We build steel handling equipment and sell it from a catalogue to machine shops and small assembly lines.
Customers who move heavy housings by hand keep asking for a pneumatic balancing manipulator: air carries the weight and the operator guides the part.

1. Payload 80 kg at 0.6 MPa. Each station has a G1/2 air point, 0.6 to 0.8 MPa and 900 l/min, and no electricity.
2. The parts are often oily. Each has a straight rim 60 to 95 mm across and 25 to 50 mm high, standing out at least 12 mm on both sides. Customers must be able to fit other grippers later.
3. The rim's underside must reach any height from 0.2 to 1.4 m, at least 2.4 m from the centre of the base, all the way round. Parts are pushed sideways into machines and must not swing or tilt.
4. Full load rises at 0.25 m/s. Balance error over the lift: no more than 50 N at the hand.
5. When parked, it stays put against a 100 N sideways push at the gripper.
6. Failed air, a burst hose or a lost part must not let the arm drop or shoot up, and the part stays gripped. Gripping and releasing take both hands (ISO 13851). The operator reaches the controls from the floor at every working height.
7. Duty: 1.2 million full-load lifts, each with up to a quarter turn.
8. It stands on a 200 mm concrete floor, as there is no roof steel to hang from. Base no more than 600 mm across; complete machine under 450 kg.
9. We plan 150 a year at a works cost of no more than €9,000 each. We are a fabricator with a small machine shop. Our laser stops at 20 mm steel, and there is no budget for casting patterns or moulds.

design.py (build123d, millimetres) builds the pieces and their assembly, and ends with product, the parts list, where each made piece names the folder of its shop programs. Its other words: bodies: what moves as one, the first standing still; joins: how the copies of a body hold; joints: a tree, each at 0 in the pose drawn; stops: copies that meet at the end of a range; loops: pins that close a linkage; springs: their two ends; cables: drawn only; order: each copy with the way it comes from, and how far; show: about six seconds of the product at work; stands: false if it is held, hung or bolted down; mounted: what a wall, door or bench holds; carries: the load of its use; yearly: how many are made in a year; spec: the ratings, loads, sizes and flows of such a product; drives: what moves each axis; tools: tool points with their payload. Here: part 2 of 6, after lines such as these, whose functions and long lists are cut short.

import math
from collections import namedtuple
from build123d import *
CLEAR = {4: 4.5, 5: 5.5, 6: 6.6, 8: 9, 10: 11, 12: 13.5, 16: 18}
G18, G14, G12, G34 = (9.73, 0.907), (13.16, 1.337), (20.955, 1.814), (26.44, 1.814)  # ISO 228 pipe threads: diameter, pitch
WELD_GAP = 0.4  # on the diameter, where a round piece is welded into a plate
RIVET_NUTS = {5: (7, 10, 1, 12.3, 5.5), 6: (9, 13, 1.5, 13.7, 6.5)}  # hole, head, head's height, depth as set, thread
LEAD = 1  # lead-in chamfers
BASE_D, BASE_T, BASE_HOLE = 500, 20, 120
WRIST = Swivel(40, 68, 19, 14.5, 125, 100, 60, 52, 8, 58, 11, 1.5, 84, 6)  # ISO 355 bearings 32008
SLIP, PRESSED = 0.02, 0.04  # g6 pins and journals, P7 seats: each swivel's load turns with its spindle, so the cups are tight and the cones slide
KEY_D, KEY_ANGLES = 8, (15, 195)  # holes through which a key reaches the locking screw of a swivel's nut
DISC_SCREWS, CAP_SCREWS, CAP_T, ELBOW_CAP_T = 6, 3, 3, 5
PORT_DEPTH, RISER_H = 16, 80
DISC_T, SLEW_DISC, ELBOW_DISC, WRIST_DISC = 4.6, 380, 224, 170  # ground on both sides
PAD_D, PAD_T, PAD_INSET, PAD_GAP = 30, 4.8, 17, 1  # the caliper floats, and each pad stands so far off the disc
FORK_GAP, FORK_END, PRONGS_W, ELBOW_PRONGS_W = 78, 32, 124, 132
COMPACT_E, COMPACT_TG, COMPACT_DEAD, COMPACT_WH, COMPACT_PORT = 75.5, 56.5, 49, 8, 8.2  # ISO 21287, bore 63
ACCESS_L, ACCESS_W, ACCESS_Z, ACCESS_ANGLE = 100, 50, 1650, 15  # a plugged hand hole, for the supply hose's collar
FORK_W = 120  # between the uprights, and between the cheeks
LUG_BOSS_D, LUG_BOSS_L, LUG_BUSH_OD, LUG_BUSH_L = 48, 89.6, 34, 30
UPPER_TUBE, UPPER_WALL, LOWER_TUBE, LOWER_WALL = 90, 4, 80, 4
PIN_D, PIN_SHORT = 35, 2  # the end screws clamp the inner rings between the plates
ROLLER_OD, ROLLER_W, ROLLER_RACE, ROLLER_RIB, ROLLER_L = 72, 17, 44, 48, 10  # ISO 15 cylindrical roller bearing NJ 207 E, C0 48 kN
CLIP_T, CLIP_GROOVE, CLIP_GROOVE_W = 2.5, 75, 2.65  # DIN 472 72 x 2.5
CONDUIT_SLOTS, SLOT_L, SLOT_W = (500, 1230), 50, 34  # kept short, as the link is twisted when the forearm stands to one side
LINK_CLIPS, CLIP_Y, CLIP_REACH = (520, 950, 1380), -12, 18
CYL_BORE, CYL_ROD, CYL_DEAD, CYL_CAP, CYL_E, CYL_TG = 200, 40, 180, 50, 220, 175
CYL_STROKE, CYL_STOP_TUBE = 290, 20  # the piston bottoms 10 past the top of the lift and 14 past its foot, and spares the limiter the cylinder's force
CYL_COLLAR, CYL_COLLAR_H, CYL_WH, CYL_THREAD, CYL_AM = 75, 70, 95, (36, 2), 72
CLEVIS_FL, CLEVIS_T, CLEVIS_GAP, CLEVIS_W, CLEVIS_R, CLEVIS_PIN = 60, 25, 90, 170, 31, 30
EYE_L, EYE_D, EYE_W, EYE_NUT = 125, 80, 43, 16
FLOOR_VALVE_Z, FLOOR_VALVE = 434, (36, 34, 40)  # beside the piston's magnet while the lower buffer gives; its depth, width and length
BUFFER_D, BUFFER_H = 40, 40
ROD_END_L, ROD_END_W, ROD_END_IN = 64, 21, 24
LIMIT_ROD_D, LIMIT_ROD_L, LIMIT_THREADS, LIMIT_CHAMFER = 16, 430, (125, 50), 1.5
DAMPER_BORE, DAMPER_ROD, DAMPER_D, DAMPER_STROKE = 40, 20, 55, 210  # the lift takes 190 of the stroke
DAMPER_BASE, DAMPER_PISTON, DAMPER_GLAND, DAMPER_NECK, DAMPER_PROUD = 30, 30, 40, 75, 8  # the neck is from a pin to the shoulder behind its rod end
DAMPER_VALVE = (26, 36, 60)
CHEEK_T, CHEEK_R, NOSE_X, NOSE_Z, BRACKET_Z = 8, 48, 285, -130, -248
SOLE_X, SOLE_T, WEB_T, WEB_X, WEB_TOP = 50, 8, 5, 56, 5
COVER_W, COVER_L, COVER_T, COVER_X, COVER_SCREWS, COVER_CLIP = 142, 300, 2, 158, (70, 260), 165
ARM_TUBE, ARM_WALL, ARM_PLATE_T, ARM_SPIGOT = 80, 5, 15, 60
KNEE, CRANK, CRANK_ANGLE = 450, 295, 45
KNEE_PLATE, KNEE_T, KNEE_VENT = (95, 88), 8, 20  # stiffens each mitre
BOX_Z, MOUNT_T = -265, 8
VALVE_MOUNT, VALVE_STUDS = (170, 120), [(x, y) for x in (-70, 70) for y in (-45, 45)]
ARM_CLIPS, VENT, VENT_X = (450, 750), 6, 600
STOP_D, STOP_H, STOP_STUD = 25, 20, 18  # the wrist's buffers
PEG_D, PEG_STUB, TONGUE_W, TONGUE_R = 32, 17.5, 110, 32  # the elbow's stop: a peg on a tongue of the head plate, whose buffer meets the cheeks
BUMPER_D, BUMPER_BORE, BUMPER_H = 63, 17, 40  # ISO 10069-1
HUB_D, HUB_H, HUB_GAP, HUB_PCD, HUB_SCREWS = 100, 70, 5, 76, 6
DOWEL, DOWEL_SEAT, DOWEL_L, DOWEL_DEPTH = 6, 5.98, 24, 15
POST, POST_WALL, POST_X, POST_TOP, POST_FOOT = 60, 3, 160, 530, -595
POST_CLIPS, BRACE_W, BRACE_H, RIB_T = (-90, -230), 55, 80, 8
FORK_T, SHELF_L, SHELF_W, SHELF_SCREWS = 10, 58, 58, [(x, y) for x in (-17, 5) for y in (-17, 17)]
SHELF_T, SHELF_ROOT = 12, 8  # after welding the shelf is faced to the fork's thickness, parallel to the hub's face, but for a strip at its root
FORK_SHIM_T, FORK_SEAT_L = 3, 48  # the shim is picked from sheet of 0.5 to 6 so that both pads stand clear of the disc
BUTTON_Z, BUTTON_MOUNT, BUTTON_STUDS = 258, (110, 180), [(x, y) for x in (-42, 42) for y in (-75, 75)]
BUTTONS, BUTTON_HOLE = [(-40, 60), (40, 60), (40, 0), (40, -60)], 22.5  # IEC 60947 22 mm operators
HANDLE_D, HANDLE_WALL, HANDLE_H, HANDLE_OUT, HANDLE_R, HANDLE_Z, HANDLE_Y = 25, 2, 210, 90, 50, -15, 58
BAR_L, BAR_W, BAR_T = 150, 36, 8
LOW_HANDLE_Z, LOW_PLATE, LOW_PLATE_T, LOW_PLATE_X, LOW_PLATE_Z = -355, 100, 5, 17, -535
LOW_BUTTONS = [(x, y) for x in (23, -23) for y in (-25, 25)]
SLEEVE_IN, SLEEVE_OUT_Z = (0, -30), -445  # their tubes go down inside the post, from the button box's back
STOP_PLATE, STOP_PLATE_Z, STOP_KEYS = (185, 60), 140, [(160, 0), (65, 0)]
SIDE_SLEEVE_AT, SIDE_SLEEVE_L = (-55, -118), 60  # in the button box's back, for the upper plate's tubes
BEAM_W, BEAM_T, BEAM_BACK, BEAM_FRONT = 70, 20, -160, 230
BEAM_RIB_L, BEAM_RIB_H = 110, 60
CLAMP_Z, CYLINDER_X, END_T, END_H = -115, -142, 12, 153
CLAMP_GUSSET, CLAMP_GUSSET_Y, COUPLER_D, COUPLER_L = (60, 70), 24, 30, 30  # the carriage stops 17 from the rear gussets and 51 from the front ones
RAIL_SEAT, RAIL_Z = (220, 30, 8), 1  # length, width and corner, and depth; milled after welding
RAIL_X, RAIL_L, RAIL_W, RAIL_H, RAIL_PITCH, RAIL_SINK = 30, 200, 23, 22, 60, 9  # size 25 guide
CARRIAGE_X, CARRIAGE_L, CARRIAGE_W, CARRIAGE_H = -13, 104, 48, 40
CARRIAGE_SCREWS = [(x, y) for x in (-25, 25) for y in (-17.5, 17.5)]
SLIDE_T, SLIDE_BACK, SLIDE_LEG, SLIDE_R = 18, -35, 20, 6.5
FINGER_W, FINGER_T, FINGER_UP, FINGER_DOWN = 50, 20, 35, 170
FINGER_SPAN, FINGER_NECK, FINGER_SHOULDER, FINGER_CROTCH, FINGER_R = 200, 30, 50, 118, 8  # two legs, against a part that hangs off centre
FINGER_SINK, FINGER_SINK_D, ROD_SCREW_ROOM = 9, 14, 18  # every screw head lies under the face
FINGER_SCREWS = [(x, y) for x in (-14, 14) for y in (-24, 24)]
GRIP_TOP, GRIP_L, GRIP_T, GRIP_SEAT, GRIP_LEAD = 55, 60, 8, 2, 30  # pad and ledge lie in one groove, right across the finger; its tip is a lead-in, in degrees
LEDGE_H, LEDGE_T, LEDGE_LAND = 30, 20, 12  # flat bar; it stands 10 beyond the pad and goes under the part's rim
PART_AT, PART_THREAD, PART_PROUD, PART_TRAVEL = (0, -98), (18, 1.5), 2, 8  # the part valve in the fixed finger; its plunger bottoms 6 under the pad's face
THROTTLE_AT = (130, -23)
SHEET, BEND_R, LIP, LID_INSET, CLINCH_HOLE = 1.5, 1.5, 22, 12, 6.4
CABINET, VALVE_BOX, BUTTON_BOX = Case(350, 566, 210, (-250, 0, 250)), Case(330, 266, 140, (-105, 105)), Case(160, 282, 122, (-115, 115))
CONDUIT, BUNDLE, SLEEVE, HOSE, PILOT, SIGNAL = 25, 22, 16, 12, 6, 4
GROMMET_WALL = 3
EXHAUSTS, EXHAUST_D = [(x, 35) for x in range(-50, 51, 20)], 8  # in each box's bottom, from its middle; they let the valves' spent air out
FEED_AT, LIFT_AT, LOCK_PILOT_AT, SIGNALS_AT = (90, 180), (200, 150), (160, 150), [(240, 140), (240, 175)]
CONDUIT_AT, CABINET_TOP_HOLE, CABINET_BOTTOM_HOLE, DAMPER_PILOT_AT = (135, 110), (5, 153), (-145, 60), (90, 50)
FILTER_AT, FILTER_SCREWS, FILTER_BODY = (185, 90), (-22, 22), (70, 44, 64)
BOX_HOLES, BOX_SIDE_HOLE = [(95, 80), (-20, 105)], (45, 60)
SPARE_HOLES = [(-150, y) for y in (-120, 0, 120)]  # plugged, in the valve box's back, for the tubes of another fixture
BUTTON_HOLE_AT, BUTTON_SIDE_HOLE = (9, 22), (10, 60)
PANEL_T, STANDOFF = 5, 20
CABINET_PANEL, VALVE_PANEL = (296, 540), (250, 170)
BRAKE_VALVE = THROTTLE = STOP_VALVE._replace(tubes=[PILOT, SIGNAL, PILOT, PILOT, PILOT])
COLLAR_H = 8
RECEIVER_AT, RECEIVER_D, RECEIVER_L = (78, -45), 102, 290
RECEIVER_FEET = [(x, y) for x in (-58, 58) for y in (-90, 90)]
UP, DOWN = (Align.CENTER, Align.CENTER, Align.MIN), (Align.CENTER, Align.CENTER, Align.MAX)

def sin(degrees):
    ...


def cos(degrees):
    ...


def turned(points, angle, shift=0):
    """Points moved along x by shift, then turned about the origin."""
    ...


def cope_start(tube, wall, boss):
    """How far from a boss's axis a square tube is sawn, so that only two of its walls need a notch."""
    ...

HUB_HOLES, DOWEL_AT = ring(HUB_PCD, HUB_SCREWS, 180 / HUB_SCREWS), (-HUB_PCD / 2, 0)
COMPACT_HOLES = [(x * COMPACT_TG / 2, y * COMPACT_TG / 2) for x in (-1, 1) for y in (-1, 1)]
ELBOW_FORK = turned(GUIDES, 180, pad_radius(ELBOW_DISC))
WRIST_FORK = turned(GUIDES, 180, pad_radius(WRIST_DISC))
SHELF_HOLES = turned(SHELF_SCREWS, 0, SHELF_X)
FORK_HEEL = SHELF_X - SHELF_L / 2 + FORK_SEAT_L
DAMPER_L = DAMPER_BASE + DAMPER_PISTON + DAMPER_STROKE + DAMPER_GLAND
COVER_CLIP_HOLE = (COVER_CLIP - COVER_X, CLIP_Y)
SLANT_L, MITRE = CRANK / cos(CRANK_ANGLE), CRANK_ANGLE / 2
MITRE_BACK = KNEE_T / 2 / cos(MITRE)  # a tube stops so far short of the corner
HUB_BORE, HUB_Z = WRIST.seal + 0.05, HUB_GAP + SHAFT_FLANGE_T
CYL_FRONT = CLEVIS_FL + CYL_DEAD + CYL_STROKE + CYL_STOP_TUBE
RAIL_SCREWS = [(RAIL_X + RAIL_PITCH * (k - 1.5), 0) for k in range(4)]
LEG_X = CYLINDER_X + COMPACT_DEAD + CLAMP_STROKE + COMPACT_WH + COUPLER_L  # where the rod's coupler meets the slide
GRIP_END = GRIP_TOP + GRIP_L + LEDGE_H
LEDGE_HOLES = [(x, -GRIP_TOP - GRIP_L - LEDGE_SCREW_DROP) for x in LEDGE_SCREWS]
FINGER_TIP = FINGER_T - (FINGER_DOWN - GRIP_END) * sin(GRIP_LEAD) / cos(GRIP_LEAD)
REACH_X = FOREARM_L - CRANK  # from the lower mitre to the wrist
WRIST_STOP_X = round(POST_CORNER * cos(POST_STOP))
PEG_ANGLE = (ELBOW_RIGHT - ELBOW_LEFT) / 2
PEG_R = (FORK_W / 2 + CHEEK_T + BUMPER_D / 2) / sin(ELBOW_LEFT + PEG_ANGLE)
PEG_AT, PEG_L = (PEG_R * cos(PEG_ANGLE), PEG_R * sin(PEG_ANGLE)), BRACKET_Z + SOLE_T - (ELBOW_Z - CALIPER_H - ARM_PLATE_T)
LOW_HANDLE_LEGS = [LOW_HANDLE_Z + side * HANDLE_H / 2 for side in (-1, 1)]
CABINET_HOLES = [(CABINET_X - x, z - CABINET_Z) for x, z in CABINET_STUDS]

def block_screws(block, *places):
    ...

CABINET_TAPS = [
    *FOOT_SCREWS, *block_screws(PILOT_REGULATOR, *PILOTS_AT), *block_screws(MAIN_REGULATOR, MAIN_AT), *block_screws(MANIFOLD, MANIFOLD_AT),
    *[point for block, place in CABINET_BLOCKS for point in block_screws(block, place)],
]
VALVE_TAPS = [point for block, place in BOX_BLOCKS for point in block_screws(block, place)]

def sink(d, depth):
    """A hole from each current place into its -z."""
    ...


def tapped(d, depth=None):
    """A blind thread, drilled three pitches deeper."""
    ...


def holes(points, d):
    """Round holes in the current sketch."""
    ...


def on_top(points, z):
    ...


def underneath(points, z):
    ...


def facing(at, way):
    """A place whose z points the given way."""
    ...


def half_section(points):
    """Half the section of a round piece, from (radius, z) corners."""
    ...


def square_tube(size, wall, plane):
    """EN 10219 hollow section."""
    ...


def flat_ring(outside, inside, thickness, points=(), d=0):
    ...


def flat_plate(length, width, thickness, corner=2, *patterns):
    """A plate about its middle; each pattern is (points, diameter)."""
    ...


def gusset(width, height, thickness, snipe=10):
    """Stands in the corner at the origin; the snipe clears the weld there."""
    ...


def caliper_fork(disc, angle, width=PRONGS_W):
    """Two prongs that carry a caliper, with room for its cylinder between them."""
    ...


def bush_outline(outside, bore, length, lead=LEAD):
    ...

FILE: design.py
def make_bracket_nose():
    return flat_plate(NOSE_Z - BRACKET_Z - SOLE_T, FORK_W, WEB_T, 1)


def cover_holes():
    return [(x - COVER_X, side * (FORK_W + CHEEK_T) / 2) for x in COVER_SCREWS for side in (-1, 1)]


def make_bracket_cover():
    return flat_plate(COVER_L, COVER_W, COVER_T, 5, (cover_holes(), CLEAR[4]), ([COVER_CLIP_HOLE], CLINCH_HOLE))


# Forearm


def make_forearm_plate():
    with BuildPart() as plate:
        with BuildSketch():
            RectangleRounded(ARM_TUBE + 24, ELBOW_PRONGS_W, 12)
            caliper_fork(ELBOW_DISC, 180, ELBOW_PRONGS_W)
            Polygon(*turned([(0, -TONGUE_W / 2), (PEG_R, -TONGUE_R), (PEG_R, TONGUE_R), (0, TONGUE_W / 2)], PEG_ANGLE), align=None)
            with Locations(PEG_AT):
                Circle(TONGUE_R)
            holes([PEG_AT], PEG_D + WELD_GAP)
            holes([(0, 0)], ARM_SPIGOT + WELD_GAP)
            holes(ELBOW_FORK, CLEAR[10])
        extrude(amount=ARM_PLATE_T)
    return plate.part


def peg_outline():
    r, top = PEG_STUB / 2, PEG_L + BUMPER_H
    return [(r - LEAD, top), (r, top - LEAD), (r, PEG_L + LEAD), (r + LEAD, PEG_L), (PEG_D / 2, PEG_L), (PEG_D / 2, 0)]


def make_stop_peg():
    with BuildPart() as peg:
        revolve(half_section([(0, PEG_L + BUMPER_H), *peg_outline(), (0, 0)]), Axis.Z)
    return peg.part


def mitred_tube(x0, x1, start, end):
    """From x0 to x1; each end's cut leans by its angle, so that the tube is longer at its top where start < 0 and end > 0."""
    with BuildPart() as tube:
        extrude(square_tube(ARM_TUBE, ARM_WALL, Plane.YZ.offset(-ARM_TUBE)), x1 + 2 * ARM_TUBE)
        split(bisect_by=Plane(origin=(x0, 0, 0), z_dir=(cos(start), 0, -sin(start))))
        split(bisect_by=Plane(origin=(x1, 0, 0), z_dir=(-cos(end), 0, sin(end))))
    return tube.part


def make_knee_plate():
    return flat_plate(*KNEE_PLATE, KNEE_T, 10, ([(0, 0)], KNEE_VENT))


def make_drop_tube():
    return mitred_tube(0, KNEE - ARM_PLATE_T - MITRE_BACK, 0, -MITRE)


def make_slant_tube():
    return mitred_tube(MITRE_BACK, SLANT_L - MITRE_BACK, MITRE, -MITRE)


def make_reach_tube():
    with BuildPart() as tube:
        add(mitred_tube(MITRE_BACK, REACH_X - cope_start(ARM_TUBE, ARM_WALL, WRIST.housing), MITRE, 0))
        with Locations((REACH_X, 0, 0)):
            Cylinder(WRIST.housing / 2, ARM_TUBE, mode=Mode.SUBTRACT)
        with Locations(*[facing((REACH_X - WRIST_STOP_X, side * ARM_TUBE / 2, 0), (0, side, 0)) for side in (-1, 1)]):
            sink(RIVET_NUTS[6][0], ARM_WALL)
        with Locations(*[facing((x - CRANK, ARM_TUBE / 2, CLIP_REACH / 2), (0, 1, 0)) for x in ARM_CLIPS]):
            sink(RIVET_NUTS[5][0], ARM_WALL)
        with underneath([(VENT_X - CRANK, 0)], -ARM_TUBE / 2):
            sink(VENT, ARM_WALL)
    return tube.part


def make_valve_box_mount():
    return flat_plate(*VALVE_MOUNT, MOUNT_T, 8, (VALVE_STUDS, 8))


# Fixture


def make_tool_hub():
    with BuildPart() as hub:
        revolve(half_section(bush_outline(HUB_D, HUB_BORE, HUB_H)), Axis.Z)
        with on_top(HUB_HOLES, HUB_H):
            sink(CLEAR[8], HUB_H)
        with underneath([DOWEL_AT], 0):
            sink(DOWEL_SEAT, DOWEL_DEPTH)
    return hub.part


def make_hub_arm():
    start = cope_start(POST, POST_WALL, HUB_D)
    with BuildPart() as arm:
        extrude(square_tube(POST, POST_WALL, Plane.YZ.offset(start)), POST_X - POST / 2 - start)
        Cylinder(HUB_D / 2, POST, mode=Mode.SUBTRACT)
        with underneath([(POST_X / 2, 0)], -POST / 2):
            sink(VENT, POST_WALL)
    return arm.part


def make_hub_brace():
    return gusset(BRACE_W, BRACE_H, RIB_T)


def make_post():
    with BuildPart() as post:
        extrude(square_tube(POST, POST_WALL, Plane.XY.offset(POST_FOOT)), POST_TOP - POST_FOOT)
        with Locations(*[facing((-CLIP_REACH / 2, -POST / 2, z), (0, -1, 0)) for z in POST_CLIPS]):
            sink(RIVET_NUTS[5][0], POST_WALL)
        with Locations(facing((0, -POST / 2, BUTTON_Z + SLEEVE_IN[1]), (0, -1, 0)), facing((-POST / 2, 0, SLEEVE_OUT_Z), (-1, 0, 0))):
            sink(grommet_hole(HOSE), POST_WALL)
        with Locations(*[facing((0, POST / 2, z), (0, 1, 0)) for z in LOW_HANDLE_LEGS]):
            sink(VENT, POST_WALL)
    return post.part


def make_post_cap():
    return flat_plate(POST - 2, POST - 2, CAP_T, 5)


def make_wrist_fork():
    with BuildPart() as fork:
        with BuildSketch():
            w, neck = PRONGS_W / 2, SHELF_W / 2
            Polygon((0, -w), (POST_X / 2 - 10, -neck), (FORK_HEEL, -neck), (FORK_HEEL, neck), (POST_X / 2 - 10, neck), (0, w), align=None)
            caliper_fork(WRIST_DISC, 180)
            holes(WRIST_FORK, CLEAR[10])
            holes(SHELF_HOLES, CLEAR[10])
        extrude(amount=FORK_T)
    return fork.part


def make_fork_shelf():
    with BuildPart() as shelf:
        add(flat_plate(SHELF_L, SHELF_W, SHELF_T, 1, (SHELF_SCREWS, 10)))
        with Locations((-SHELF_ROOT, 0, FORK_T)):
            Box(SHELF_L, SHELF_W, SHELF_T, align=UP, mode=Mode.SUBTRACT)
    return shelf.part


def make_fork_shim():
    return flat_plate(FORK_SEAT_L, SHELF_W, FORK_SHIM_T, 2, (turned(SHELF_SCREWS, 0, (SHELF_L - FORK_SEAT_L) / 2), CLEAR[10]))


def make_button_box_mount():
    return flat_plate(*BUTTON_MOUNT, MOUNT_T, 8, (BUTTON_STUDS, 8), ([SLEEVE_IN], grommet_hole(HOSE)))


def make_button_plate():
    with BuildPart() as plate:
        with BuildSketch() as outline:
            Rectangle(LOW_PLATE, LOW_PLATE)
            fillet(outline.vertices().group_by(Axis.X)[-1], 12)
            holes(LOW_BUTTONS, BUTTON_HOLE)
        extrude(amount=LOW_PLATE_T)
    return plate.part


def make_stop_plate():
    """The origin is on the post's face."""
    with BuildPart() as plate:
        with BuildSketch() as outline:
            Rectangle(*STOP_PLATE, align=(Align.MIN, Align.CENTER))
            fillet(outline.vertices().group_by(Axis.X)[-1], 12)
            holes(STOP_KEYS, BUTTON_HOLE)
        extrude(amount=LOW_PLATE_T)
    return plate.part


def make_handle_bar():
    return flat_plate(BAR_L, BAR_W, BAR_T, 5, ([(-HANDLE_Y, 0), (HANDLE_Y, 0)], VENT + 2))


def make_handle():
    with BuildPart() as handle:
        with BuildLine() as path:
            FilletPolyline((0, HANDLE_H / 2), (HANDLE_OUT, HANDLE_H / 2), (HANDLE_OUT, -HANDLE_H / 2), (0, -HANDLE_H / 2), radius=HANDLE_R)
        with BuildSketch(Plane(origin=(0, HANDLE_H / 2, 0), z_dir=(1, 0, 0))):
            Circle(HANDLE_D / 2)
            Circle(HANDLE_D / 2 - HANDLE_WALL, mode=Mode.SUBTRACT)
        sweep(path=path.line)
    return handle.part


def make_clamp_beam():
    with BuildPart() as beam:
        with BuildSketch():
            with Locations(((BEAM_BACK + BEAM_FRONT) / 2, 0)):
                Rectangle(BEAM_FRONT - BEAM_BACK, BEAM_W)
        extrude(amount=BEAM_T)
        with BuildSketch():
            with Locations((RAIL_X, 0)):
                RectangleRounded(*RAIL_SEAT)
        extrude(amount=RAIL_Z, mode=Mode.SUBTRACT)
        with underneath(RAIL_SCREWS, RAIL_Z):
            tapped(6)
        with on_top(block_screws(THROTTLE, THROTTLE_AT), BEAM_T):
            tapped(4)
    return beam.part


def make_beam_rib():
    return gusset(BEAM_RIB_L, BEAM_RIB_H, RIB_T)


def make_clamp_gusset():
    return gusset(*CLAMP_GUSSET, RIB_T)


def make_cylinder_plate():
    """Hangs under the beam; the origin is on the clamp's axis."""
    with BuildPart() as plate:
        with BuildSketch():
            Polygon((-COMPACT_E / 2 - 3, -COMPACT_E / 2 - 3), (COMPACT_E / 2 + 3, -COMPACT_E / 2 - 3), (COMPACT_E / 2 + 3, COMPACT_E / 2),
                    (BEAM_W / 2, -CLAMP_Z), (-BEAM_W / 2, -CLAMP_Z), (-COMPACT_E / 2 - 3, COMPACT_E / 2), align=None)
            holes(COMPACT_HOLES, CLEAR[8])
        extrude(amount=END_T)
    return plate.part


def make_jaw_plate():
    """Closes the beam's front end and carries the fixed finger; the origin is on the clamp's axis."""
    with BuildPart() as plate:
        with BuildSketch():
            with Locations((0, (BEAM_T - END_H) / 2 - CLAMP_Z)):
                RectangleRounded(BEAM_W, BEAM_T + END_H, 3)
            holes(FINGER_SCREWS, 8)
        extrude(amount=BEAM_T)
    return plate.part


def make_jaw_slide():
    """An angle under the carriage; the origin is on the clamp's axis, where the rod meets it."""
    top = RAIL_Z - CARRIAGE_H - CLAMP_Z
    back = CARRIAGE_X - LEG_X + SLIDE_BACK
    with BuildPart() as slide:
        with BuildSketch(Plane.XZ) as outline:
            Polygon((back, top), (back, top - SLIDE_T), (0, top - SLIDE_T), (0, -FINGER_UP), (SLIDE_LEG, -FINGER_UP), (SLIDE_LEG, top), align=None)
            fillet([v for v in outline.vertices() if abs(v.X) < 0.01 and v.Y > 0], SLIDE_R)
        extrude(amount=FINGER_W / 2, both=True)
        with on_top(turned(CARRIAGE_SCREWS, 0, CARRIAGE_X - LEG_X), top):
            sink(CLEAR[6], SLIDE_T)
        with Locations(*[facing((SLIDE_LEG, y, z), (1, 0, 0)) for y, z in FINGER_SCREWS]):
            sink(8, SLIDE_LEG)
        with Locations(facing((SLIDE_LEG, 0, 0), (1, 0, 0))):
            sink(CLEAR[10], SLIDE_LEG)
    return slide.part


def finger_outline():
    stem, side, leg = FINGER_W / 2, FINGER_SPAN / 2, FINGER_SPAN / 2 - FINGER_W
    half = [(leg, -FINGER_CROTCH), (leg, -FINGER_DOWN), (side, -FINGER_DOWN), (side, -FINGER_SHOULDER), (stem, -FINGER_NECK), (stem, FINGER_UP)]
    with BuildSketch() as outline:
        Polygon(*half, *[(-x, y) for x, y in half[::-1]], align=None)
        fillet([v for v in outline.vertices() if round(-v.Y) in (FINGER_NECK, FINGER_CROTCH)], FINGER_R)
    return outline.sketch


def make_finger():
    """The origin is on the clamp's axis; z points at the other finger."""
    with BuildPart() as finger:
        extrude(finger_outline(), FINGER_T)
        with BuildSketch(Plane.YZ):
            Polygon((-GRIP_END, FINGER_T), (-FINGER_DOWN, FINGER_T), (-FINGER_DOWN, FINGER_TIP), align=None)
            with Locations((-(GRIP_TOP + GRIP_END) / 2, FINGER_T)):
                Rectangle(GRIP_END - GRIP_TOP, 2 * GRIP_SEAT)  # its lower wall takes the ledge's load
        extrude(amount=FINGER_SPAN / 2, both=True, mode=Mode.SUBTRACT)
        with on_top(FINGER_SCREWS, FINGER_T):
            sink(CLEAR[8], FINGER_T)
            sink(FINGER_SINK_D, FINGER_SINK)
        with Locations((0, 0, FINGER_T)):
            sink(ROD_SCREW_ROOM, FINGER_T)
        with on_top([PART_AT], FINGER_T):
            sink(PART_THREAD[0], FINGER_T)
        with on_top(LEDGE_HOLES, FINGER_T):
            sink(CLEAR[6], FINGER_T)
    return finger.part


def make_grip_pad():
    """x and y as on the finger, z from the floor of its groove; the part valve's plunger stands in the hole."""
    with BuildPart() as pad:
        with BuildSketch():
            with Locations((0, -GRIP_TOP - GRIP_L / 2)):
                Rectangle(FINGER_SPAN, GRIP_L)
            holes([PART_AT], PART_THREAD[0])
        extrude(amount=GRIP_SEAT + GRIP_T)
    return pad.part


def make_finger_ledge():
    """Placed like the pad. The part's rim rests on its top; its underside is a lead-in of 45 degrees."""
    top, bevel = -GRIP_TOP - GRIP_L, LEDGE_H - LEDGE_LAND
    with BuildPart() as ledge:
        with BuildSketch(Plane.YZ):
            Polygon((top, 0), (top, LEDGE_T), (top - LEDGE_LAND, LEDGE_T), (-GRIP_END, LEDGE_T - bevel), (-GRIP_END, 0), align=None)
        extrude(amount=FINGER_SPAN / 2, both=True)
        with underneath(LEDGE_HOLES, 0):
            tapped(6)
    return ledge.part


# Sheet boxes


def grommet_hole(hose):
    return hose + 2 * GROMMET_WALL


def lid_holes(case):
    return [(side * (case.w / 2 - LID_INSET), y) for side in (-1, 1) for y in case.lid_rows]


def shell(case, back, left=(), right=()):
    """Back, sides and lips from one blank. Holes are (x, y, d) in the back and (y, z, d) in a side."""
    with BuildPart() as box:
        with BuildSketch(Plane.XZ):
            with Locations((0, case.d / 2)):
                RectangleRounded(case.w, case.d, BEND_R + SHEET)
                RectangleRounded(case.w - 2 * SHEET, case.d - 2 * SHEET, BEND_R, mode=Mode.SUBTRACT)
            with Locations((0, case.d)):
                Rectangle(case.w - 2 * LIP, 4 * SHEET, mode=Mode.SUBTRACT)
        extrude(amount=case.h / 2, both=True)
        with on_top(lid_holes(case), case.d):
            sink(CLINCH_HOLE, SHEET)
        for x, y, d in back:
            with Locations((x, y, SHEET)):
                sink(d, SHEET)
        for side, openings in ((-1, left), (1, right)):
            for y, z, d in openings:
                with Locations(facing((side * case.w / 2, y, z), (side, 0, 0))):
                    sink(d, SHEET)
    return box.part


def box_end(case, *openings, vented=False):
    """Top or bottom of a box; openings are ((x, z), hose)."""
    patterns = [([(x, z - case.d / 2)], grommet_hole(hose)) for (x, z), hose in openings]
    return flat_plate(case.w, case.d, SHEET, BEND_R + SHEET, *patterns, *[(EXHAUSTS, EXHAUST_D)] * vented)


def lid(case, *patterns):
    return flat_plate(case.w - 2, case.h + 2 * SHEET, SHEET, 3, (lid_holes(case), CLEAR[5]), *patterns)


CABINET_OPENINGS = dict(back=[(x, y, CLEAR[8]) for x, y in CABINET_HOLES],
                        left=[*[(FILTER_AT[0], FILTER_AT[1] + z, CLEAR[6]) for z in FILTER_SCREWS], (*FEED_AT, grommet_hole(HOSE)),
                              (*DAMPER_PILOT_AT, grommet_hole(PILOT))],
                        right=[(*LIFT_AT, grommet_hole(HOSE)), (*LOCK_PILOT_AT, grommet_hole(PILOT)), *[(*hole, grommet_hole(SIGNAL)) for hole in SIGNALS_AT]])
VALVE_BOX_OPENINGS = dict(back=[*[(x, y, CLEAR[8]) for x, y in VALVE_STUDS], *[(x, y, KEY_D) for x, y in SPARE_HOLES]],
                          right=[(*BOX_SIDE_HOLE, grommet_hole(PILOT))])
BUTTON_BOX_OPENINGS = dict(back=[*[(x, y, CLEAR[8]) for x, y in BUTTON_STUDS], *[(*hole, grommet_hole(HOSE)) for hole in (SLEEVE_IN, SIDE_SLEEVE_AT)]],
                           left=[(*BUTTON_SIDE_HOLE, grommet_hole(PILOT))])


def make_cabinet_shell():
    return shell(CABINET, **CABINET_OPENINGS)


def make_cabinet_top():
    return box_end(CABINET, (CONDUIT_AT, CONDUIT), (CABINET_TOP_HOLE, HOSE))


def make_cabinet_bottom():
    return box_end(CABINET, (CABINET_BOTTOM_HOLE, PILOT), vented=True)


def make_cabinet_door():
    return lid(CABINET)


def make_cabinet_panel():
    return flat_plate(*CABINET_PANEL, PANEL_T, 5, (CABINET_HOLES, CLEAR[8]), (CABINET_TAPS, 4))


def make_valve_box_shell():
    return shell(VALVE_BOX, **VALVE_BOX_OPENINGS)


def make_valve_box_top():
    return box_end(VALVE_BOX, (BOX_HOLES[0], CONDUIT), (BOX_HOLES[1], HOSE))


def make_valve_box_bottom():
    return box_end(VALVE_BOX, (BOX_HOLES[0], BUNDLE), vented=True)


def make_valve_box_lid():
    return lid(VALVE_BOX)


def make_valve_panel():
    return flat_plate(*VALVE_PANEL, PANEL_T, 5, (VALVE_STUDS, CLEAR[8]), (VALVE_TAPS, 4))


def make_button_box_shell():
    return shell(BUTTON_BOX, **BUTTON_BOX_OPENINGS)


def make_button_box_top():
    return box_end(BUTTON_BOX)


def make_button_box_bottom():
    return box_end(BUTTON_BOX, (BUTTON_HOLE_AT, BUNDLE), vented=True)


def make_button_box_lid():
    return lid(BUTTON_BOX, (BUTTONS, BUTTON_HOLE))


# Standard parts

ACROSS_FLATS = {6: 10, 8: 13, 12: 18, 16: 24}
SOCKET_HEAD = {4: (7, 3), 5: (8.5, 4), 6: (10, 5), 8: (13, 6), 10: (16, 8), 12: (18, 10), 16: (24, 14)}  # head, key
BUTTON_HEAD = {4: (7.6, 2.2, 2.5), 5: (9.5, 2.75, 3), 6: (10.5, 3.3, 4), 8: (14, 4.4, 5), 10: (17.5, 5.5, 6)}  # head, height, key
NUT_H, THIN_NUT_H, WASHERS = {12: 10.8, 16: 14.8}, 8, {12: (24, 13, 2.5), 16: (30, 17, 3)}


def hexagon(across, z=0):
    with BuildSketch(Plane.XY.offset(z)) as outline:
        RegularPolygon(across / 2, 6, major_radius=False)
    return outline.sketch


def make_socket_screw(d, length):
    head, key = SOCKET_HEAD[d]
    with BuildPart() as screw:
        revolve(
            half_section(
                [(0, -length), (d / 2 - 0.6, -length), (d / 2, 0.6 - length), (d / 2, 0), (head / 2, 0), (head / 2, 0.9 * d), (head / 2 - 0.1 * d, d), (0, d)],
            ),
            Axis.Z,
        )
        extrude(hexagon(key, d), -0.55 * d, mode=Mode.SUBTRACT)
    return screw.part


def make_button_screw(d, length):
    head, height, key = BUTTON_HEAD[d]
    with BuildPart() as screw:
        revolve(
            half_section(
                [
                    (0, -length), (d / 2 - 0.6, -length), (d / 2, 0.6 - length), (d / 2, 0), (head / 2, 0), (head / 2, 0.15 * height),
                    (0.42 * head, 0.55 * height), (0.24 * head, height), (0, height),
                ],
            ),
            Axis.Z,
        )
        extrude(hexagon(key, height), -0.6 * height, mode=Mode.SUBTRACT)
    return screw.part


def make_hex_bolt(d, length):
    with BuildPart() as bolt:
        Cylinder(d / 2, length, align=DOWN)
        chamfer(bolt.edges().group_by(Axis.Z)[0], 0.6)
        extrude(hexagon(ACROSS_FLATS[d]), 0.625 * d)
    return bolt.part


def nut(d, across, height):
    with BuildPart() as part:
        extrude(hexagon(across), height)
        Cylinder(d / 2, height, align=UP, mode=Mode.SUBTRACT)
    return part.part


def make_nut(d):
    return nut(d, ACROSS_FLATS[d], NUT_H[d])


def make_nylon_nut():
    with BuildPart() as part:
        add(make_nut(12))
        revolve(half_section([(6, NUT_H[12]), (8.45, NUT_H[12]), (7.2, 14.4), (6, 14.4)]), Axis.Z)
    return part.part


def make_rivet_nut(d):
    """As set, with the wall's face on z = 0; without the fold behind the wall."""
    hole, head, height, depth, thread_l = RIVET_NUTS[d]
    with BuildPart() as part:
        Cylinder(head / 2, height, align=UP)
        Cylinder(hole / 2, depth, align=DOWN)
        with Locations((0, 0, height)):
            sink(d, height + depth)
            sink(d + 0.6, height + depth - thread_l)
    return part.part


def make_access_plug():
    with BuildPart() as plug:
        for z, height, grown, mode in ((0, 2, 6, Mode.ADD), (-13, 13, 0, Mode.ADD), (-13, 13, -6, Mode.SUBTRACT)):
            with BuildSketch(Plane.XY.offset(z)):
                SlotOverall(ACCESS_L + grown, ACCESS_W + grown)
            extrude(amount=height, mode=mode)
    return plug.part


def make_key_plug():
    r = KEY_D / 2
    with BuildPart() as plug:
        revolve(half_section([(0, 1.5), (r + 1, 1.5), (r + 2, 0), (r, 0), (r, -6), (r - 1, -7), (0, -7)]), Axis.Z)
    return plug.part


def make_thin_nut():
    return nut(16, ACROSS_FLATS[16], THIN_NUT_H)


def make_washer(d):
    return flat_ring(*WASHERS[d])


def make_anchor():
    """The end of a chemical anchor that stands out of the floor."""
    with BuildPart() as stud:
        Cylinder(8, BASE_T + 26, align=UP)
        chamfer(stud.edges().group_by(Axis.Z)[-1], 1.5)
    return stud.part


def make_trunnion_screw():
    """ISO 7379 10 x 20."""
    with BuildPart() as screw:
        revolve(half_section([(0, -33), (4, -33), (4, -20), (4.985, -20), (4.985, 0), (8, 0), (8, 7), (0, 7)]), Axis.Z)
        extrude(hexagon(5, 7), -4, mode=Mode.SUBTRACT)
    return screw.part


def make_dowel():
    with BuildPart() as pin:
        Cylinder(DOWEL / 2, DOWEL_L, align=UP)
        chamfer(pin.edges().filter_by(GeomType.CIRCLE), 0.6)
    return pin.part


def make_clinch_nut():
    with BuildPart() as clinch:
        revolve(half_section([(2.5, -0.9), (CLINCH_HOLE / 2, -0.9), (CLINCH_HOLE / 2, 0), (4.35, 0), (4.35, 2), (2.5, 2)]), Axis.Z)
    return clinch.part


def make_standoff():
    with BuildPart() as standoff:
        extrude(hexagon(ACROSS_FLATS[8]), STANDOFF)
        Cylinder(4, 10, align=DOWN)
        with Locations((0, 0, STANDOFF)):
            sink(8, 14)
    return standoff.part


def make_grease_nipple():
    with BuildPart() as nipple:
        revolve(half_section([(0, -5), (3, -5), (3, 0), (2.2, 3), (2.2, 6), (3.2, 7.5), (2, 10), (0, 10)]), Axis.Z)
        extrude(hexagon(7), 3)
    return nipple.part


def circlip(outside, inside, thickness, gap):
    with BuildPart() as clip:
        add(flat_ring(outside, inside, thickness))
        with Locations((outside / 2, 0, 0)):
            Box(outside / 2, gap, 3 * thickness, mode=Mode.SUBTRACT)
    return clip.part


def make_bore_clip():
    return circlip(CLIP_GROOVE, ROLLER_OD - 9, CLIP_T, 14)


def make_pin_clip():
    return circlip(CLEVIS_PIN + 6, CLEVIS_PIN - 1.4, 1.5, 5)


def make_hose_clip(hose):
    """A P-clip; the hose runs along x."""
    with BuildPart() as clip:
        with BuildSketch(Plane.YZ):
            with Locations((-CLIP_REACH, hose / 2 + 1.5)):
                Circle(hose / 2 + 1.5)
            with Locations((3.5 - CLIP_REACH / 2, 1)):
                Rectangle(CLIP_REACH + 7, 2)
            holes([(-CLIP_REACH, hose / 2 + 1.5)], hose)
        extrude(amount=7.5, both=True)
        with Locations((0, 0, 2)):
            sink(CLEAR[5], 2)
    return clip.part


def make_grommet(hose, wall=SHEET):
    """The wall lies from z = 0 down."""
    r, neck = hose / 2, grommet_hole(hose) / 2
    with BuildPart() as grommet:
        revolve(
            half_section(
                [(r, 2.5), (neck + 1.5, 2.5), (neck + 2.5, 0), (neck, 0), (neck, -wall), (neck + 1.5, -wall), (neck - 0.5, -wall - 2.5), (r, -wall - 2.5)],
            ),
            Axis.Z,
        )
    return grommet.part


def make_slot_edging():
    """Lines a conduit slot; the wall lies from z = 0 down."""
    with BuildPart() as edging:
        for z, height, grown in ((0, 2, 5), (-LOWER_WALL, LOWER_WALL, 0), (-LOWER_WALL - 2, 2, 2)):
            with BuildSketch(Plane.XY.offset(z)):
                SlotOverall(SLOT_L + grown, SLOT_W + grown)
                SlotOverall(SLOT_L - 5, SLOT_W - 5, mode=Mode.SUBTRACT)
            extrude(amount=height)
    return edging.part


def make_stop_buffer():
    with BuildPart() as buffer:
        Cylinder(STOP_D / 2, STOP_H, align=UP)
        Cylinder(3, STOP_STUD, align=DOWN)
    return buffer.part


def make_lift_buffer():
    return flat_ring(BUFFER_D, LIMIT_ROD_D - 0.5, BUFFER_H)


def make_elbow_buffer():
    return flat_ring(BUMPER_D, BUMPER_BORE, BUMPER_H)


def make_brake_pad():
    return flat_ring(PAD_D - 0.4, 0, PAD_T)


# Bearings, seals and guides
# Their cages and garter springs are left out, and the link bearings' rollers are one band with their outer ring

ROLLER_LEAN = 14


def roller_cone(s):
    """Of a taper roller bearing: the roller's diameter, its distance from the apex, its own half angle, and the apex's height."""
    roller, far = 0.235 * (s.od - s.bore), (s.od + s.bore) / 4 / sin(ROLLER_LEAN)
    return roller, far, math.atan(roller / 2 / far), 0.47 * s.width - far * cos(ROLLER_LEAN)


def make_cup(s):
    _, _, half, apex = roller_cone(s)
    slope = math.tan(math.radians(ROLLER_LEAN) + half)
    with BuildPart() as cup:
        revolve(
            half_section([(0.04 - apex * slope, 0), (s.od / 2 - 1.5, 0), (s.od / 2, 1.5), (s.od / 2, s.cup), (0.04 + (s.cup - apex) * slope, s.cup)]), Axis.Z,
        )
    return cup.part

def make_cone(s):
    roller, far, half, apex = roller_cone(s)
    slope, long, low, high = math.tan(math.radians(ROLLER_LEAN) - half), 0.56 * s.width, 0.13 * s.width, 0.81 * s.width
    r_low, r_high, count = (low - apex) * slope + 0.05, (high - apex) * slope + 0.05, int((s.od + s.bore) * 1.2 / roller)
    with BuildPart() as cone:
        revolve(
            half_section(
                [
                    (s.bore / 2, 0), (r_low + 0.12 * roller, 0), (r_low + 0.12 * roller, low), (r_low, low), (r_high, high), (r_high + 0.35 * roller, high),
                    (r_high + 0.35 * roller, s.width), (s.bore / 2 + 1.5, s.width), (s.bore / 2, s.width - 1.5),
                ],
            ),
            Axis.Z,
        )
        with Locations(*[Rot(0, 0, 360 * k / count) * Pos(0, 0, apex) * Rot(0, ROLLER_LEAN, 0) * Pos(0, 0, far) for k in range(count)]):
            Cone((far - long / 2) * math.tan(half), (far + long / 2) * math.tan(half), long)
    return cone.part


def make_lock_nut(s):
    with BuildPart() as lock_nut:
        add(flat_ring(s.nut, s.bore, s.nut_h))
        with PolarLocations(s.nut / 2, 4, 45):
            Box(6, 7, s.nut_h, align=UP, mode=Mode.SUBTRACT)
        with BuildSketch(Plane(origin=(s.nut / 2, 0, s.nut_h / 2), z_dir=(1, 0, 0))):
            RegularPolygon(1.5, 6, major_radius=False)  # the locking screw's socket
        extrude(amount=-3, mode=Mode.SUBTRACT)
    return lock_nut.part


def make_shaft_seal(s):
    r, h, w = s.seal / 2, (s.od - s.seal) / 2, s.seal_w
    case = [(0.93, 0), (1, 0.1), (1, 0.9), (0.93, 1), (0.76, 1), (0.72, 0.95), (0.72, 0.28)]
    lip = [(0.3, 0.28), (0.25, 0.42), (0.4, 0.6), (0.36, 0.88), (0.23, 0.95), (0, 0.72), (0.205, 0.28), (0.22, 0)]
    with BuildPart() as seal:
        revolve(half_section([(r + a * h, -b * w) for a, b in case] + [(r + a * w, -b * w) for a, b in lip]), Axis.Z)
    return seal.part


def make_roller_outer():
    r, race, rib, side = ROLLER_OD / 2, ROLLER_RACE / 2 + 0.03, ROLLER_OD / 2 - 6, (ROLLER_W - ROLLER_L) / 2
    half = [(race, side), (rib, side), (rib, 0), (r - 1, 0), (r, 1)]
    with BuildPart() as outer:
        revolve(half_section([*half, *[(x, ROLLER_W - z) for x, z in half[::-1]]]), Axis.Z)
    return outer.part


def make_roller_inner():
    """Its rib stands toward the fork, so that a pair holds the link both ways."""
    rib = (ROLLER_W + ROLLER_L) / 2 + 0.03
    with BuildPart() as inner:
        revolve(half_section([*bush_outline(ROLLER_RACE, PIN_D, ROLLER_W)[:5], (ROLLER_RACE / 2, rib), (ROLLER_RIB / 2, rib), (ROLLER_RIB / 2, ROLLER_W)]), Axis.Z)
    return inner.part


def make_lug_bush():
    return flat_ring(LUG_BUSH_OD + 2 * PRESSED, CLEVIS_PIN + 0.05, LUG_BUSH_L)


def rail_section(play):
    w, n, h = RAIL_W / 2 + play, RAIL_W / 2 - 3 + play, RAIL_H
    half = [(w, 0), (w, 0.45 * h), (n, 0.58 * h), (n, 0.68 * h), (w, 0.8 * h), (w, h + play)]
    with BuildSketch(Plane.YZ) as outline:
        Polygon(*half, *[(-y, z) for y, z in half[::-1]], align=None)
    return outline.sketch


def make_rail():
    with BuildPart() as rail:
        extrude(rail_section(0), RAIL_L / 2, both=True)
        with on_top(turned(RAIL_SCREWS, 0, -RAIL_X), RAIL_H):
            sink(7, RAIL_H)
            sink(11, RAIL_SINK)
    return rail.part


def make_carriage():
    with BuildPart() as carriage:
        with Locations((0, 0, 5.5)):
            Box(CARRIAGE_L - 26, CARRIAGE_W, CARRIAGE_H - 5.5, align=UP)
            Box(CARRIAGE_L, CARRIAGE_W - 2, CARRIAGE_H - 7, align=UP)
        extrude(rail_section(0.1), CARRIAGE_L, both=True, mode=Mode.SUBTRACT)
        with on_top(CARRIAGE_SCREWS, CARRIAGE_H):
            sink(6, 8)
    return carriage.part


def rod_end_body(head, width, ball, length, neck, thread, deep):
    """The eye's axis is y, the shank points down."""
    with BuildPart() as body:
        Cylinder(head / 2, width, rotation=(90, 0, 0))
        fillet(body.edges().filter_by(GeomType.CIRCLE), 0.12 * width)
        with Locations((0, 0, -length)):
            Cylinder(neck / 2 - 0.5, length - head / 2 + 2, align=UP)
        extrude(hexagon(neck, -length), 0.15 * length)
        with underneath([(0, 0)], -length):
            sink(thread, deep)
        Sphere(ball / 2 + 0.03, rotation=(90, 0, 0), mode=Mode.SUBTRACT)
    return body.part


def rod_end_ball(ball, width, bore):
    with BuildPart() as part:
        Sphere(ball / 2, rotation=(90, 0, 0))
        Box(ball + 2, width, ball + 2, mode=Mode.INTERSECT)
        Cylinder(bore / 2, width, rotation=(90, 0, 0), mode=Mode.SUBTRACT)
    return part.part


def make_limiter_eye():
    return rod_end_body(38, 15, 28.6, ROD_END_L, 22, 16, 28)


def make_limiter_ball():
    return rod_end_ball(28.6, ROD_END_W, 16)


def make_cylinder_eye():
    return rod_end_body(EYE_D, 28, 58, EYE_L, 50, CYL_THREAD[0], CYL_AM - EYE_NUT + 4)


def make_cylinder_ball():
    return rod_end_ball(58, EYE_W, PIN_D)


# Air cylinders. The balance cylinder's caps and clevis have their origin on the clevis pin. Without seals, cushions, and the brake cylinders' springs and second pistons

TIE_ROD_L = CYL_FRONT - CLEVIS_FL - CYL_CAP / 2
TIE_RODS = [(x * CYL_TG / 2, y * CYL_TG / 2) for x in (-1, 1) for y in (-1, 1)]


def cylinder_cap(z):
    with BuildPart() as cap:
        with BuildSketch(Plane.XY.offset(z)):
            RectangleRounded(CYL_E, CYL_E, 16)
            holes(TIE_RODS, 16)
        extrude(amount=CYL_CAP)
        with Locations(facing((0, CYL_E / 2, z + CYL_CAP / 2), (0, 1, 0))):
            sink(G34[0], PORT_DEPTH)
            sink(16, 45)
        with Locations((0, CYL_E / 2 - 40, CYL_FRONT / 2 + CLEVIS_FL / 2)):
            Cylinder(8, CYL_FRONT - CLEVIS_FL - CYL_CAP + 10, mode=Mode.SUBTRACT)  # from the port into the barrel
    return cap.part


def make_rear_cap():
    return cylinder_cap(CLEVIS_FL)


def make_front_cap():
    with BuildPart() as cap:
        add(cylinder_cap(CYL_FRONT - CYL_CAP))
        with Locations((0, 0, CYL_FRONT)):
            Cylinder(CYL_COLLAR / 2, CYL_COLLAR_H, align=UP)
            Cylinder(CYL_ROD / 2 + 0.05, 3 * CYL_COLLAR_H, mode=Mode.SUBTRACT)
    return cap.part


def make_barrel():
    return flat_ring(CYL_BORE + 10, CYL_BORE, CYL_FRONT - CLEVIS_FL - 2 * CYL_CAP)


def make_tie_rod():
    return flat_ring(16, 0, TIE_ROD_L)


def make_piston_rod():
    """The origin is at the shoulder behind the thread."""
    foot, piston = CLEVIS_FL + CYL_CAP - CYL_FRONT - CYL_WH, CYL_DEAD - 2 * CYL_CAP
    r, thread = CYL_BORE / 2 - 0.05, CYL_THREAD[0] / 2
    with BuildPart() as rod:
        revolve(
            half_section(
                [(0, foot), (r, foot), (r, foot + piston), (CYL_ROD / 2, foot + piston), (CYL_ROD / 2, 0), (thread, 0), (thread, CYL_AM), (0, CYL_AM)],
            ),
            Axis.Z,
        )
        with Locations((0, 0, foot + piston)):
            Cylinder(CYL_COLLAR / 2, CYL_STOP_TUBE, align=UP)
    return rod.part


def make_rod_nut():
    return nut(CYL_THREAD[0], 55, EYE_NUT - 2)


def make_clevis():
    with BuildPart() as clevis:
        with BuildSketch(Plane.XZ):
            Circle(CLEVIS_R)
            Polygon((-CLEVIS_R, 0), (CLEVIS_R, 0), (CLEVIS_R + 8, CLEVIS_FL - CLEVIS_T), (-CLEVIS_R - 8, CLEVIS_FL - CLEVIS_T), align=None)
            Circle(CLEVIS_PIN / 2, mode=Mode.SUBTRACT)
        extrude(amount=CLEVIS_W / 2, both=True)
        Box(CYL_E, CLEVIS_GAP, 2 * CLEVIS_FL, mode=Mode.SUBTRACT)
        with BuildSketch(Plane.XY.offset(CLEVIS_FL - CLEVIS_T)):
            RectangleRounded(CYL_E, CYL_E, 16)
            holes(TIE_RODS, CLEAR[16])
        extrude(amount=CLEVIS_T)
    return clevis.part


def make_clevis_pin():
    with BuildPart() as pin:
        Cylinder(CLEVIS_PIN / 2 - SLIP, CLEVIS_W + 12)
        with Locations((0, 0, CLEVIS_W / 2 + 0.8), (0, 0, -CLEVIS_W / 2 - 0.8)):
            Cylinder(CLEVIS_PIN, 1.6, mode=Mode.SUBTRACT)
            Cylinder(CLEVIS_PIN / 2 - 0.7, 1.6)
    return pin.part


FLOOR_MOUTHS = [facing((FLOOR_VALVE[0] / 2, 0, z), (1, 0, 0)) for z in (-10, 10)]


def make_floor_valve():
    """Clips over a tie rod, which runs along z; -x lies toward the barrel."""
    with BuildPart() as valve:
        with BuildSketch():
            RectangleRounded(*FLOOR_VALVE[:2], 3)
            Circle(8, mode=Mode.SUBTRACT)
            Rectangle(FLOOR_VALVE[0], 16, align=(Align.MAX, Align.CENTER), mode=Mode.SUBTRACT)
        extrude(amount=FLOOR_VALVE[2] / 2, both=True)
        with Locations(*FLOOR_MOUTHS):
            push_in(SIGNAL)
    return valve.part


DAMPER_STUD = ROD_END_L - ROD_END_IN  # from a pin to the end of the thread in its rod end
DAMPER_MOUTH = facing((DAMPER_D / 2 + DAMPER_VALVE[0], 0, DAMPER_NECK + DAMPER_VALVE[2] / 2), (1, 0, 0))


def make_damper_body():
    """The origin is on the lower pin. The block at its foot holds the fuses and the stop valve; they and the oil's ways are left out."""
    top, (depth, width, height) = DAMPER_NECK + DAMPER_L, DAMPER_VALVE
    with BuildPart() as body:
        revolve(half_section([(0, DAMPER_STUD), (8, DAMPER_STUD), (8, DAMPER_NECK), (DAMPER_D / 2, DAMPER_NECK), (DAMPER_D / 2, top), (0, top)]), Axis.Z)
        with Locations((0, 0, DAMPER_NECK)):
            Box(DAMPER_D / 2 + depth, width, height, align=(Align.MIN, Align.CENTER, Align.MIN))
        with Locations(((DAMPER_D + depth) / 2, 0, DAMPER_NECK)):
            Cylinder(5, 10, align=DOWN)  # the hand override
        with Locations(DAMPER_MOUTH):
            push_in(PILOT)
        with Locations((0, 0, top - DAMPER_GLAND)):
            sink(DAMPER_BORE, DAMPER_PISTON + DAMPER_STROKE)
        with Locations((0, 0, top)):
            sink(DAMPER_ROD + 0.1, DAMPER_GLAND)
    return body.part


def make_damper_rod():
    """The origin is on the upper pin."""
    r, piston, foot = DAMPER_ROD / 2, DAMPER_BORE / 2 - 0.05, DAMPER_BASE - DAMPER_L - DAMPER_PROUD - DAMPER_NECK
    with BuildPart() as rod:
        revolve(
            half_section(
                [
                    (0, foot), (piston, foot), (piston, foot + DAMPER_PISTON), (r, foot + DAMPER_PISTON), (r, -DAMPER_NECK), (8, -DAMPER_NECK), (8, -DAMPER_STUD),
                    (0, -DAMPER_STUD),
                ],
            ),
            Axis.Z,
        )
    return rod.part


def make_compact_body(stroke):
    """The rear face is z = 0, the ports face +x."""
    length, cap = COMPACT_DEAD + stroke, 2 * COMPACT_PORT
    with BuildPart() as body:
        with BuildSketch():
            RectangleRounded(COMPACT_E, COMPACT_E, 7.5)
            holes(COMPACT_HOLES, 6.8)
            with Locations((0, COMPACT_E / 2), (0, -COMPACT_E / 2)):
                Rectangle(5.2, 7, mode=Mode.SUBTRACT)  # sensor slots
        extrude(amount=length)
        with Locations((0, 0, length / 2)):
            Cylinder(31.5, length - 2 * cap, mode=Mode.SUBTRACT)
        with Locations((0, 0, length)):
            sink(16.1, cap)
        with underneath(COMPACT_HOLES, 0):
            sink(8, 16)
        with Locations(*[facing((COMPACT_E / 2, 0, z), (1, 0, 0)) for z in (COMPACT_PORT, length - COMPACT_PORT)]):
            sink(G18[0], 7.5)
            sink(4, 16)
        with Locations((COMPACT_E / 2 - 14, 0, length / 2)):
            Cylinder(1.5, length - 2 * COMPACT_PORT, mode=Mode.SUBTRACT)
    return body.part


def make_compact_rod(stroke):
    cap, top = 2 * COMPACT_PORT, COMPACT_DEAD + stroke + COMPACT_WH
    with BuildPart() as rod:
        revolve(
            half_section([(0, cap), (31.45, cap), (31.45, COMPACT_DEAD - cap), (8, COMPACT_DEAD - cap), (8, top), (5, top), (5, top - 16), (0, top - 16)]),
            Axis.Z,
        )
    return rod.part


def make_rod_coupler():
    """From the rod's end; its ball lies inside."""
    with BuildPart() as coupler:
        Cylinder(5, 12, align=DOWN)
        extrude(hexagon(17), 6)
        with Locations((0, 0, COUPLER_L)):
            Cylinder(COUPLER_D / 2, COUPLER_L - 6, align=DOWN)
            sink(10, 18)
    return coupler.part


# Valves and fittings; their spools and diaphragms are left out


def push_in(hose):
    """A one-touch collar at each current place, its mouth toward +z."""
    Cylinder(hose / 2 + 3.5, COLLAR_H, align=UP)
    Cylinder(hose / 2, 2 * COLLAR_H, mode=Mode.SUBTRACT)


def block_ports(block):
    return [((k - (len(block.tubes) - 1) / 2) * block.pitch, 0) for k in range(len(block.tubes))]


def make_valve_block(block):
    with BuildPart() as valve:
        Box(block.l, block.w, block.h, align=UP)
        chamfer(valve.edges().filter_by(Axis.Z), 1.5)
        for port, hose in zip(block_ports(block), block.tubes):
            with on_top([port], block.h):
                push_in(hose)
        with on_top(block_screws(block, (0, 0)), block.h):
            sink(CLEAR[4], block.h)
    return valve.part


def make_regulator(block, knob):
    """In at +x, out at -x. With a knob it has a gauge port on top, without one a pilot port."""
    with BuildPart() as regulator:
        Box(block.l, block.w, block.h, align=UP)
        with Locations(facing((0, block.w / 2, block.h / 2), (0, 1, 0))):
            Cylinder(block.h / 2 - 1, 20, align=UP)
            if knob:
                Cylinder(11, 44, align=UP)
        with Locations(*[facing((side * block.l / 2, -block.w / 4, block.h / 2), (side, 0, 0)) for side in (-1, 1)]):
            push_in(block.tubes[0])
        with Locations((0, 0, block.h)):
            sink(G18[0], 8) if knob else push_in(PILOT)
        with on_top(block_screws(block, (0, 0)), block.h):
            sink(CLEAR[4], block.h)
    return regulator.part


def make_gauge():
    with BuildPart() as gauge:
        revolve(half_section([(0, -7), (G18[0] / 2, -7), (G18[0] / 2, 0), (7, 0), (7, 8), (20, 8), (20, 30), (18, 30), (18, 28), (0, 28)]), Axis.Z)
    return gauge.part


FILTER_THREAD = (44, 1.5)


def make_filter_body():
    """Its back lies on z = 0; in at -x, out at +x."""
    length, height, depth = FILTER_BODY
    with BuildPart() as body:
        Box(length, height, depth, align=UP)
        fillet(body.edges().filter_by(Axis.Y), 5)
        with Locations(*[facing((side * length / 2, 0, depth / 2), (side, 0, 0)) for side in (-1, 1)]):
            push_in(HOSE)
        with Locations(*[facing((0, side * height / 2, depth / 2), (0, side, 0)) for side in (-1, 1)]):
            sink(FILTER_THREAD[0], 8)
        with Locations((0, 0, depth)):
            sink(G18[0], 8)
        with underneath([(x, 0) for x in FILTER_SCREWS], 0):
            sink(6, 12)
    return body.part


def make_filter_knob():
    with BuildPart() as knob:
        revolve(half_section([(0, -8), (22, -8), (22, 0), (27, 0), (22, 25), (19, 25), (19, 58), (16, 62), (0, 62)]), Axis.Z)
    return knob.part


def make_filter_bowl():
    with BuildPart() as bowl:
        revolve(
            half_section(
                [(19, -8), (22, -8), (22, 0), (28, 0), (28, 90), (18, 105), (6, 107), (6, 120), (0, 120), (0, 103), (16, 102), (25, 89), (25, 3), (19, 3)],
            ),
            Axis.Z,
        )
    return bowl.part


RECEIVER_Z = RECEIVER_D / 2 + 8
SAFETY_AT = (0, -40, RECEIVER_Z + RECEIVER_D / 2 + 10)


def make_receiver():
    r, end = RECEIVER_D / 2, RECEIVER_L / 2
    with BuildPart() as receiver:
        with Locations(*[(0, y, 0) for y in {y for _, y in RECEIVER_FEET}]):
            Box(2 * RECEIVER_FEET[-1][0] + 14, 20, 3, align=UP)
            Box(40, 20, 16, align=UP)
        for wall, mode in ((0, Mode.ADD), (1.5, Mode.SUBTRACT)):
            with BuildSketch(Plane.XY.offset(RECEIVER_Z)):
                RectangleRounded(2 * (r - wall), 2 * (end - 10 - wall), 30 - wall)
                split(bisect_by=Plane.YZ)
            revolve(axis=Axis((0, 0, RECEIVER_Z), (0, 1, 0)), mode=mode)
        with Locations(*[facing((0, side * end, RECEIVER_Z), (0, side, 0)) for side in (-1, 1)]):
            Cylinder(15, PORT_DEPTH, align=DOWN)
            sink(G12[0], PORT_DEPTH)
        with Locations(SAFETY_AT):
            Cylinder(10, 12, align=DOWN)
            sink(G14[0], 12)
        with on_top(RECEIVER_FEET, 3):
            sink(CLEAR[4], 3)
    return receiver.part


def make_safety_valve():
    with BuildPart() as valve:
        revolve(half_section([(3, -9), (G14[0] / 2, -9), (G14[0] / 2, 0), (8, 0), (8, 30), (6, 33), (2, 33), (2, 40), (0, 40), (0, 8), (3, 8)]), Axis.Z)
        extrude(hexagon(17), 8)
    return valve.part


FITTING_H, CHECK_H = 22, 30


def straight_fitting(height):
    with BuildPart() as fitting:
        Cylinder(G12[0] / 2, 10, align=DOWN)
        extrude(hexagon(24), 8)
        Cylinder(10.5, height, align=UP)
        Cylinder(5, 3 * height, mode=Mode.SUBTRACT)
        with Locations((0, 0, height)):
            sink(HOSE, 18)
    return fitting.part


def make_straight_fitting():
    return straight_fitting(FITTING_H)


def make_long_fitting():
    return straight_fitting(RISER_H)


def make_check_valve():
    return straight_fitting(CHECK_H)


ELBOW_MOUTH = (21, 0, 14)


def make_elbow_fitting(sides=(1,)):
    """G1/8; the tube comes in from +x, and on a tee a second one from -x."""
    reach, _, height = ELBOW_MOUTH
    with BuildPart() as fitting:
        Cylinder(G18[0] / 2, 6, align=DOWN)
        extrude(hexagon(13), 5)
        Cylinder(6, height + 7, align=UP)
        with Locations(*[facing((side * reach, 0, height), (side, 0, 0)) for side in sides]):
            Cylinder(5.5, reach, align=DOWN)
            sink(PILOT, reach)
        with Locations((0, 0, height)):
            sink(4, height + 6)
    return fitting.part


def make_silencer(thread):
    d = thread[0]
    with BuildPart() as silencer:
        Cylinder(d / 2, 0.55 * d, align=DOWN)
        extrude(hexagon(round(1.3 * d)), 0.3 * d)
        Cone(0.55 * d, 0.4 * d, 1.4 * d, align=UP)
        with Locations((0, 0, d)):
            sink(d / 2, 2 * d)
    return silencer.part
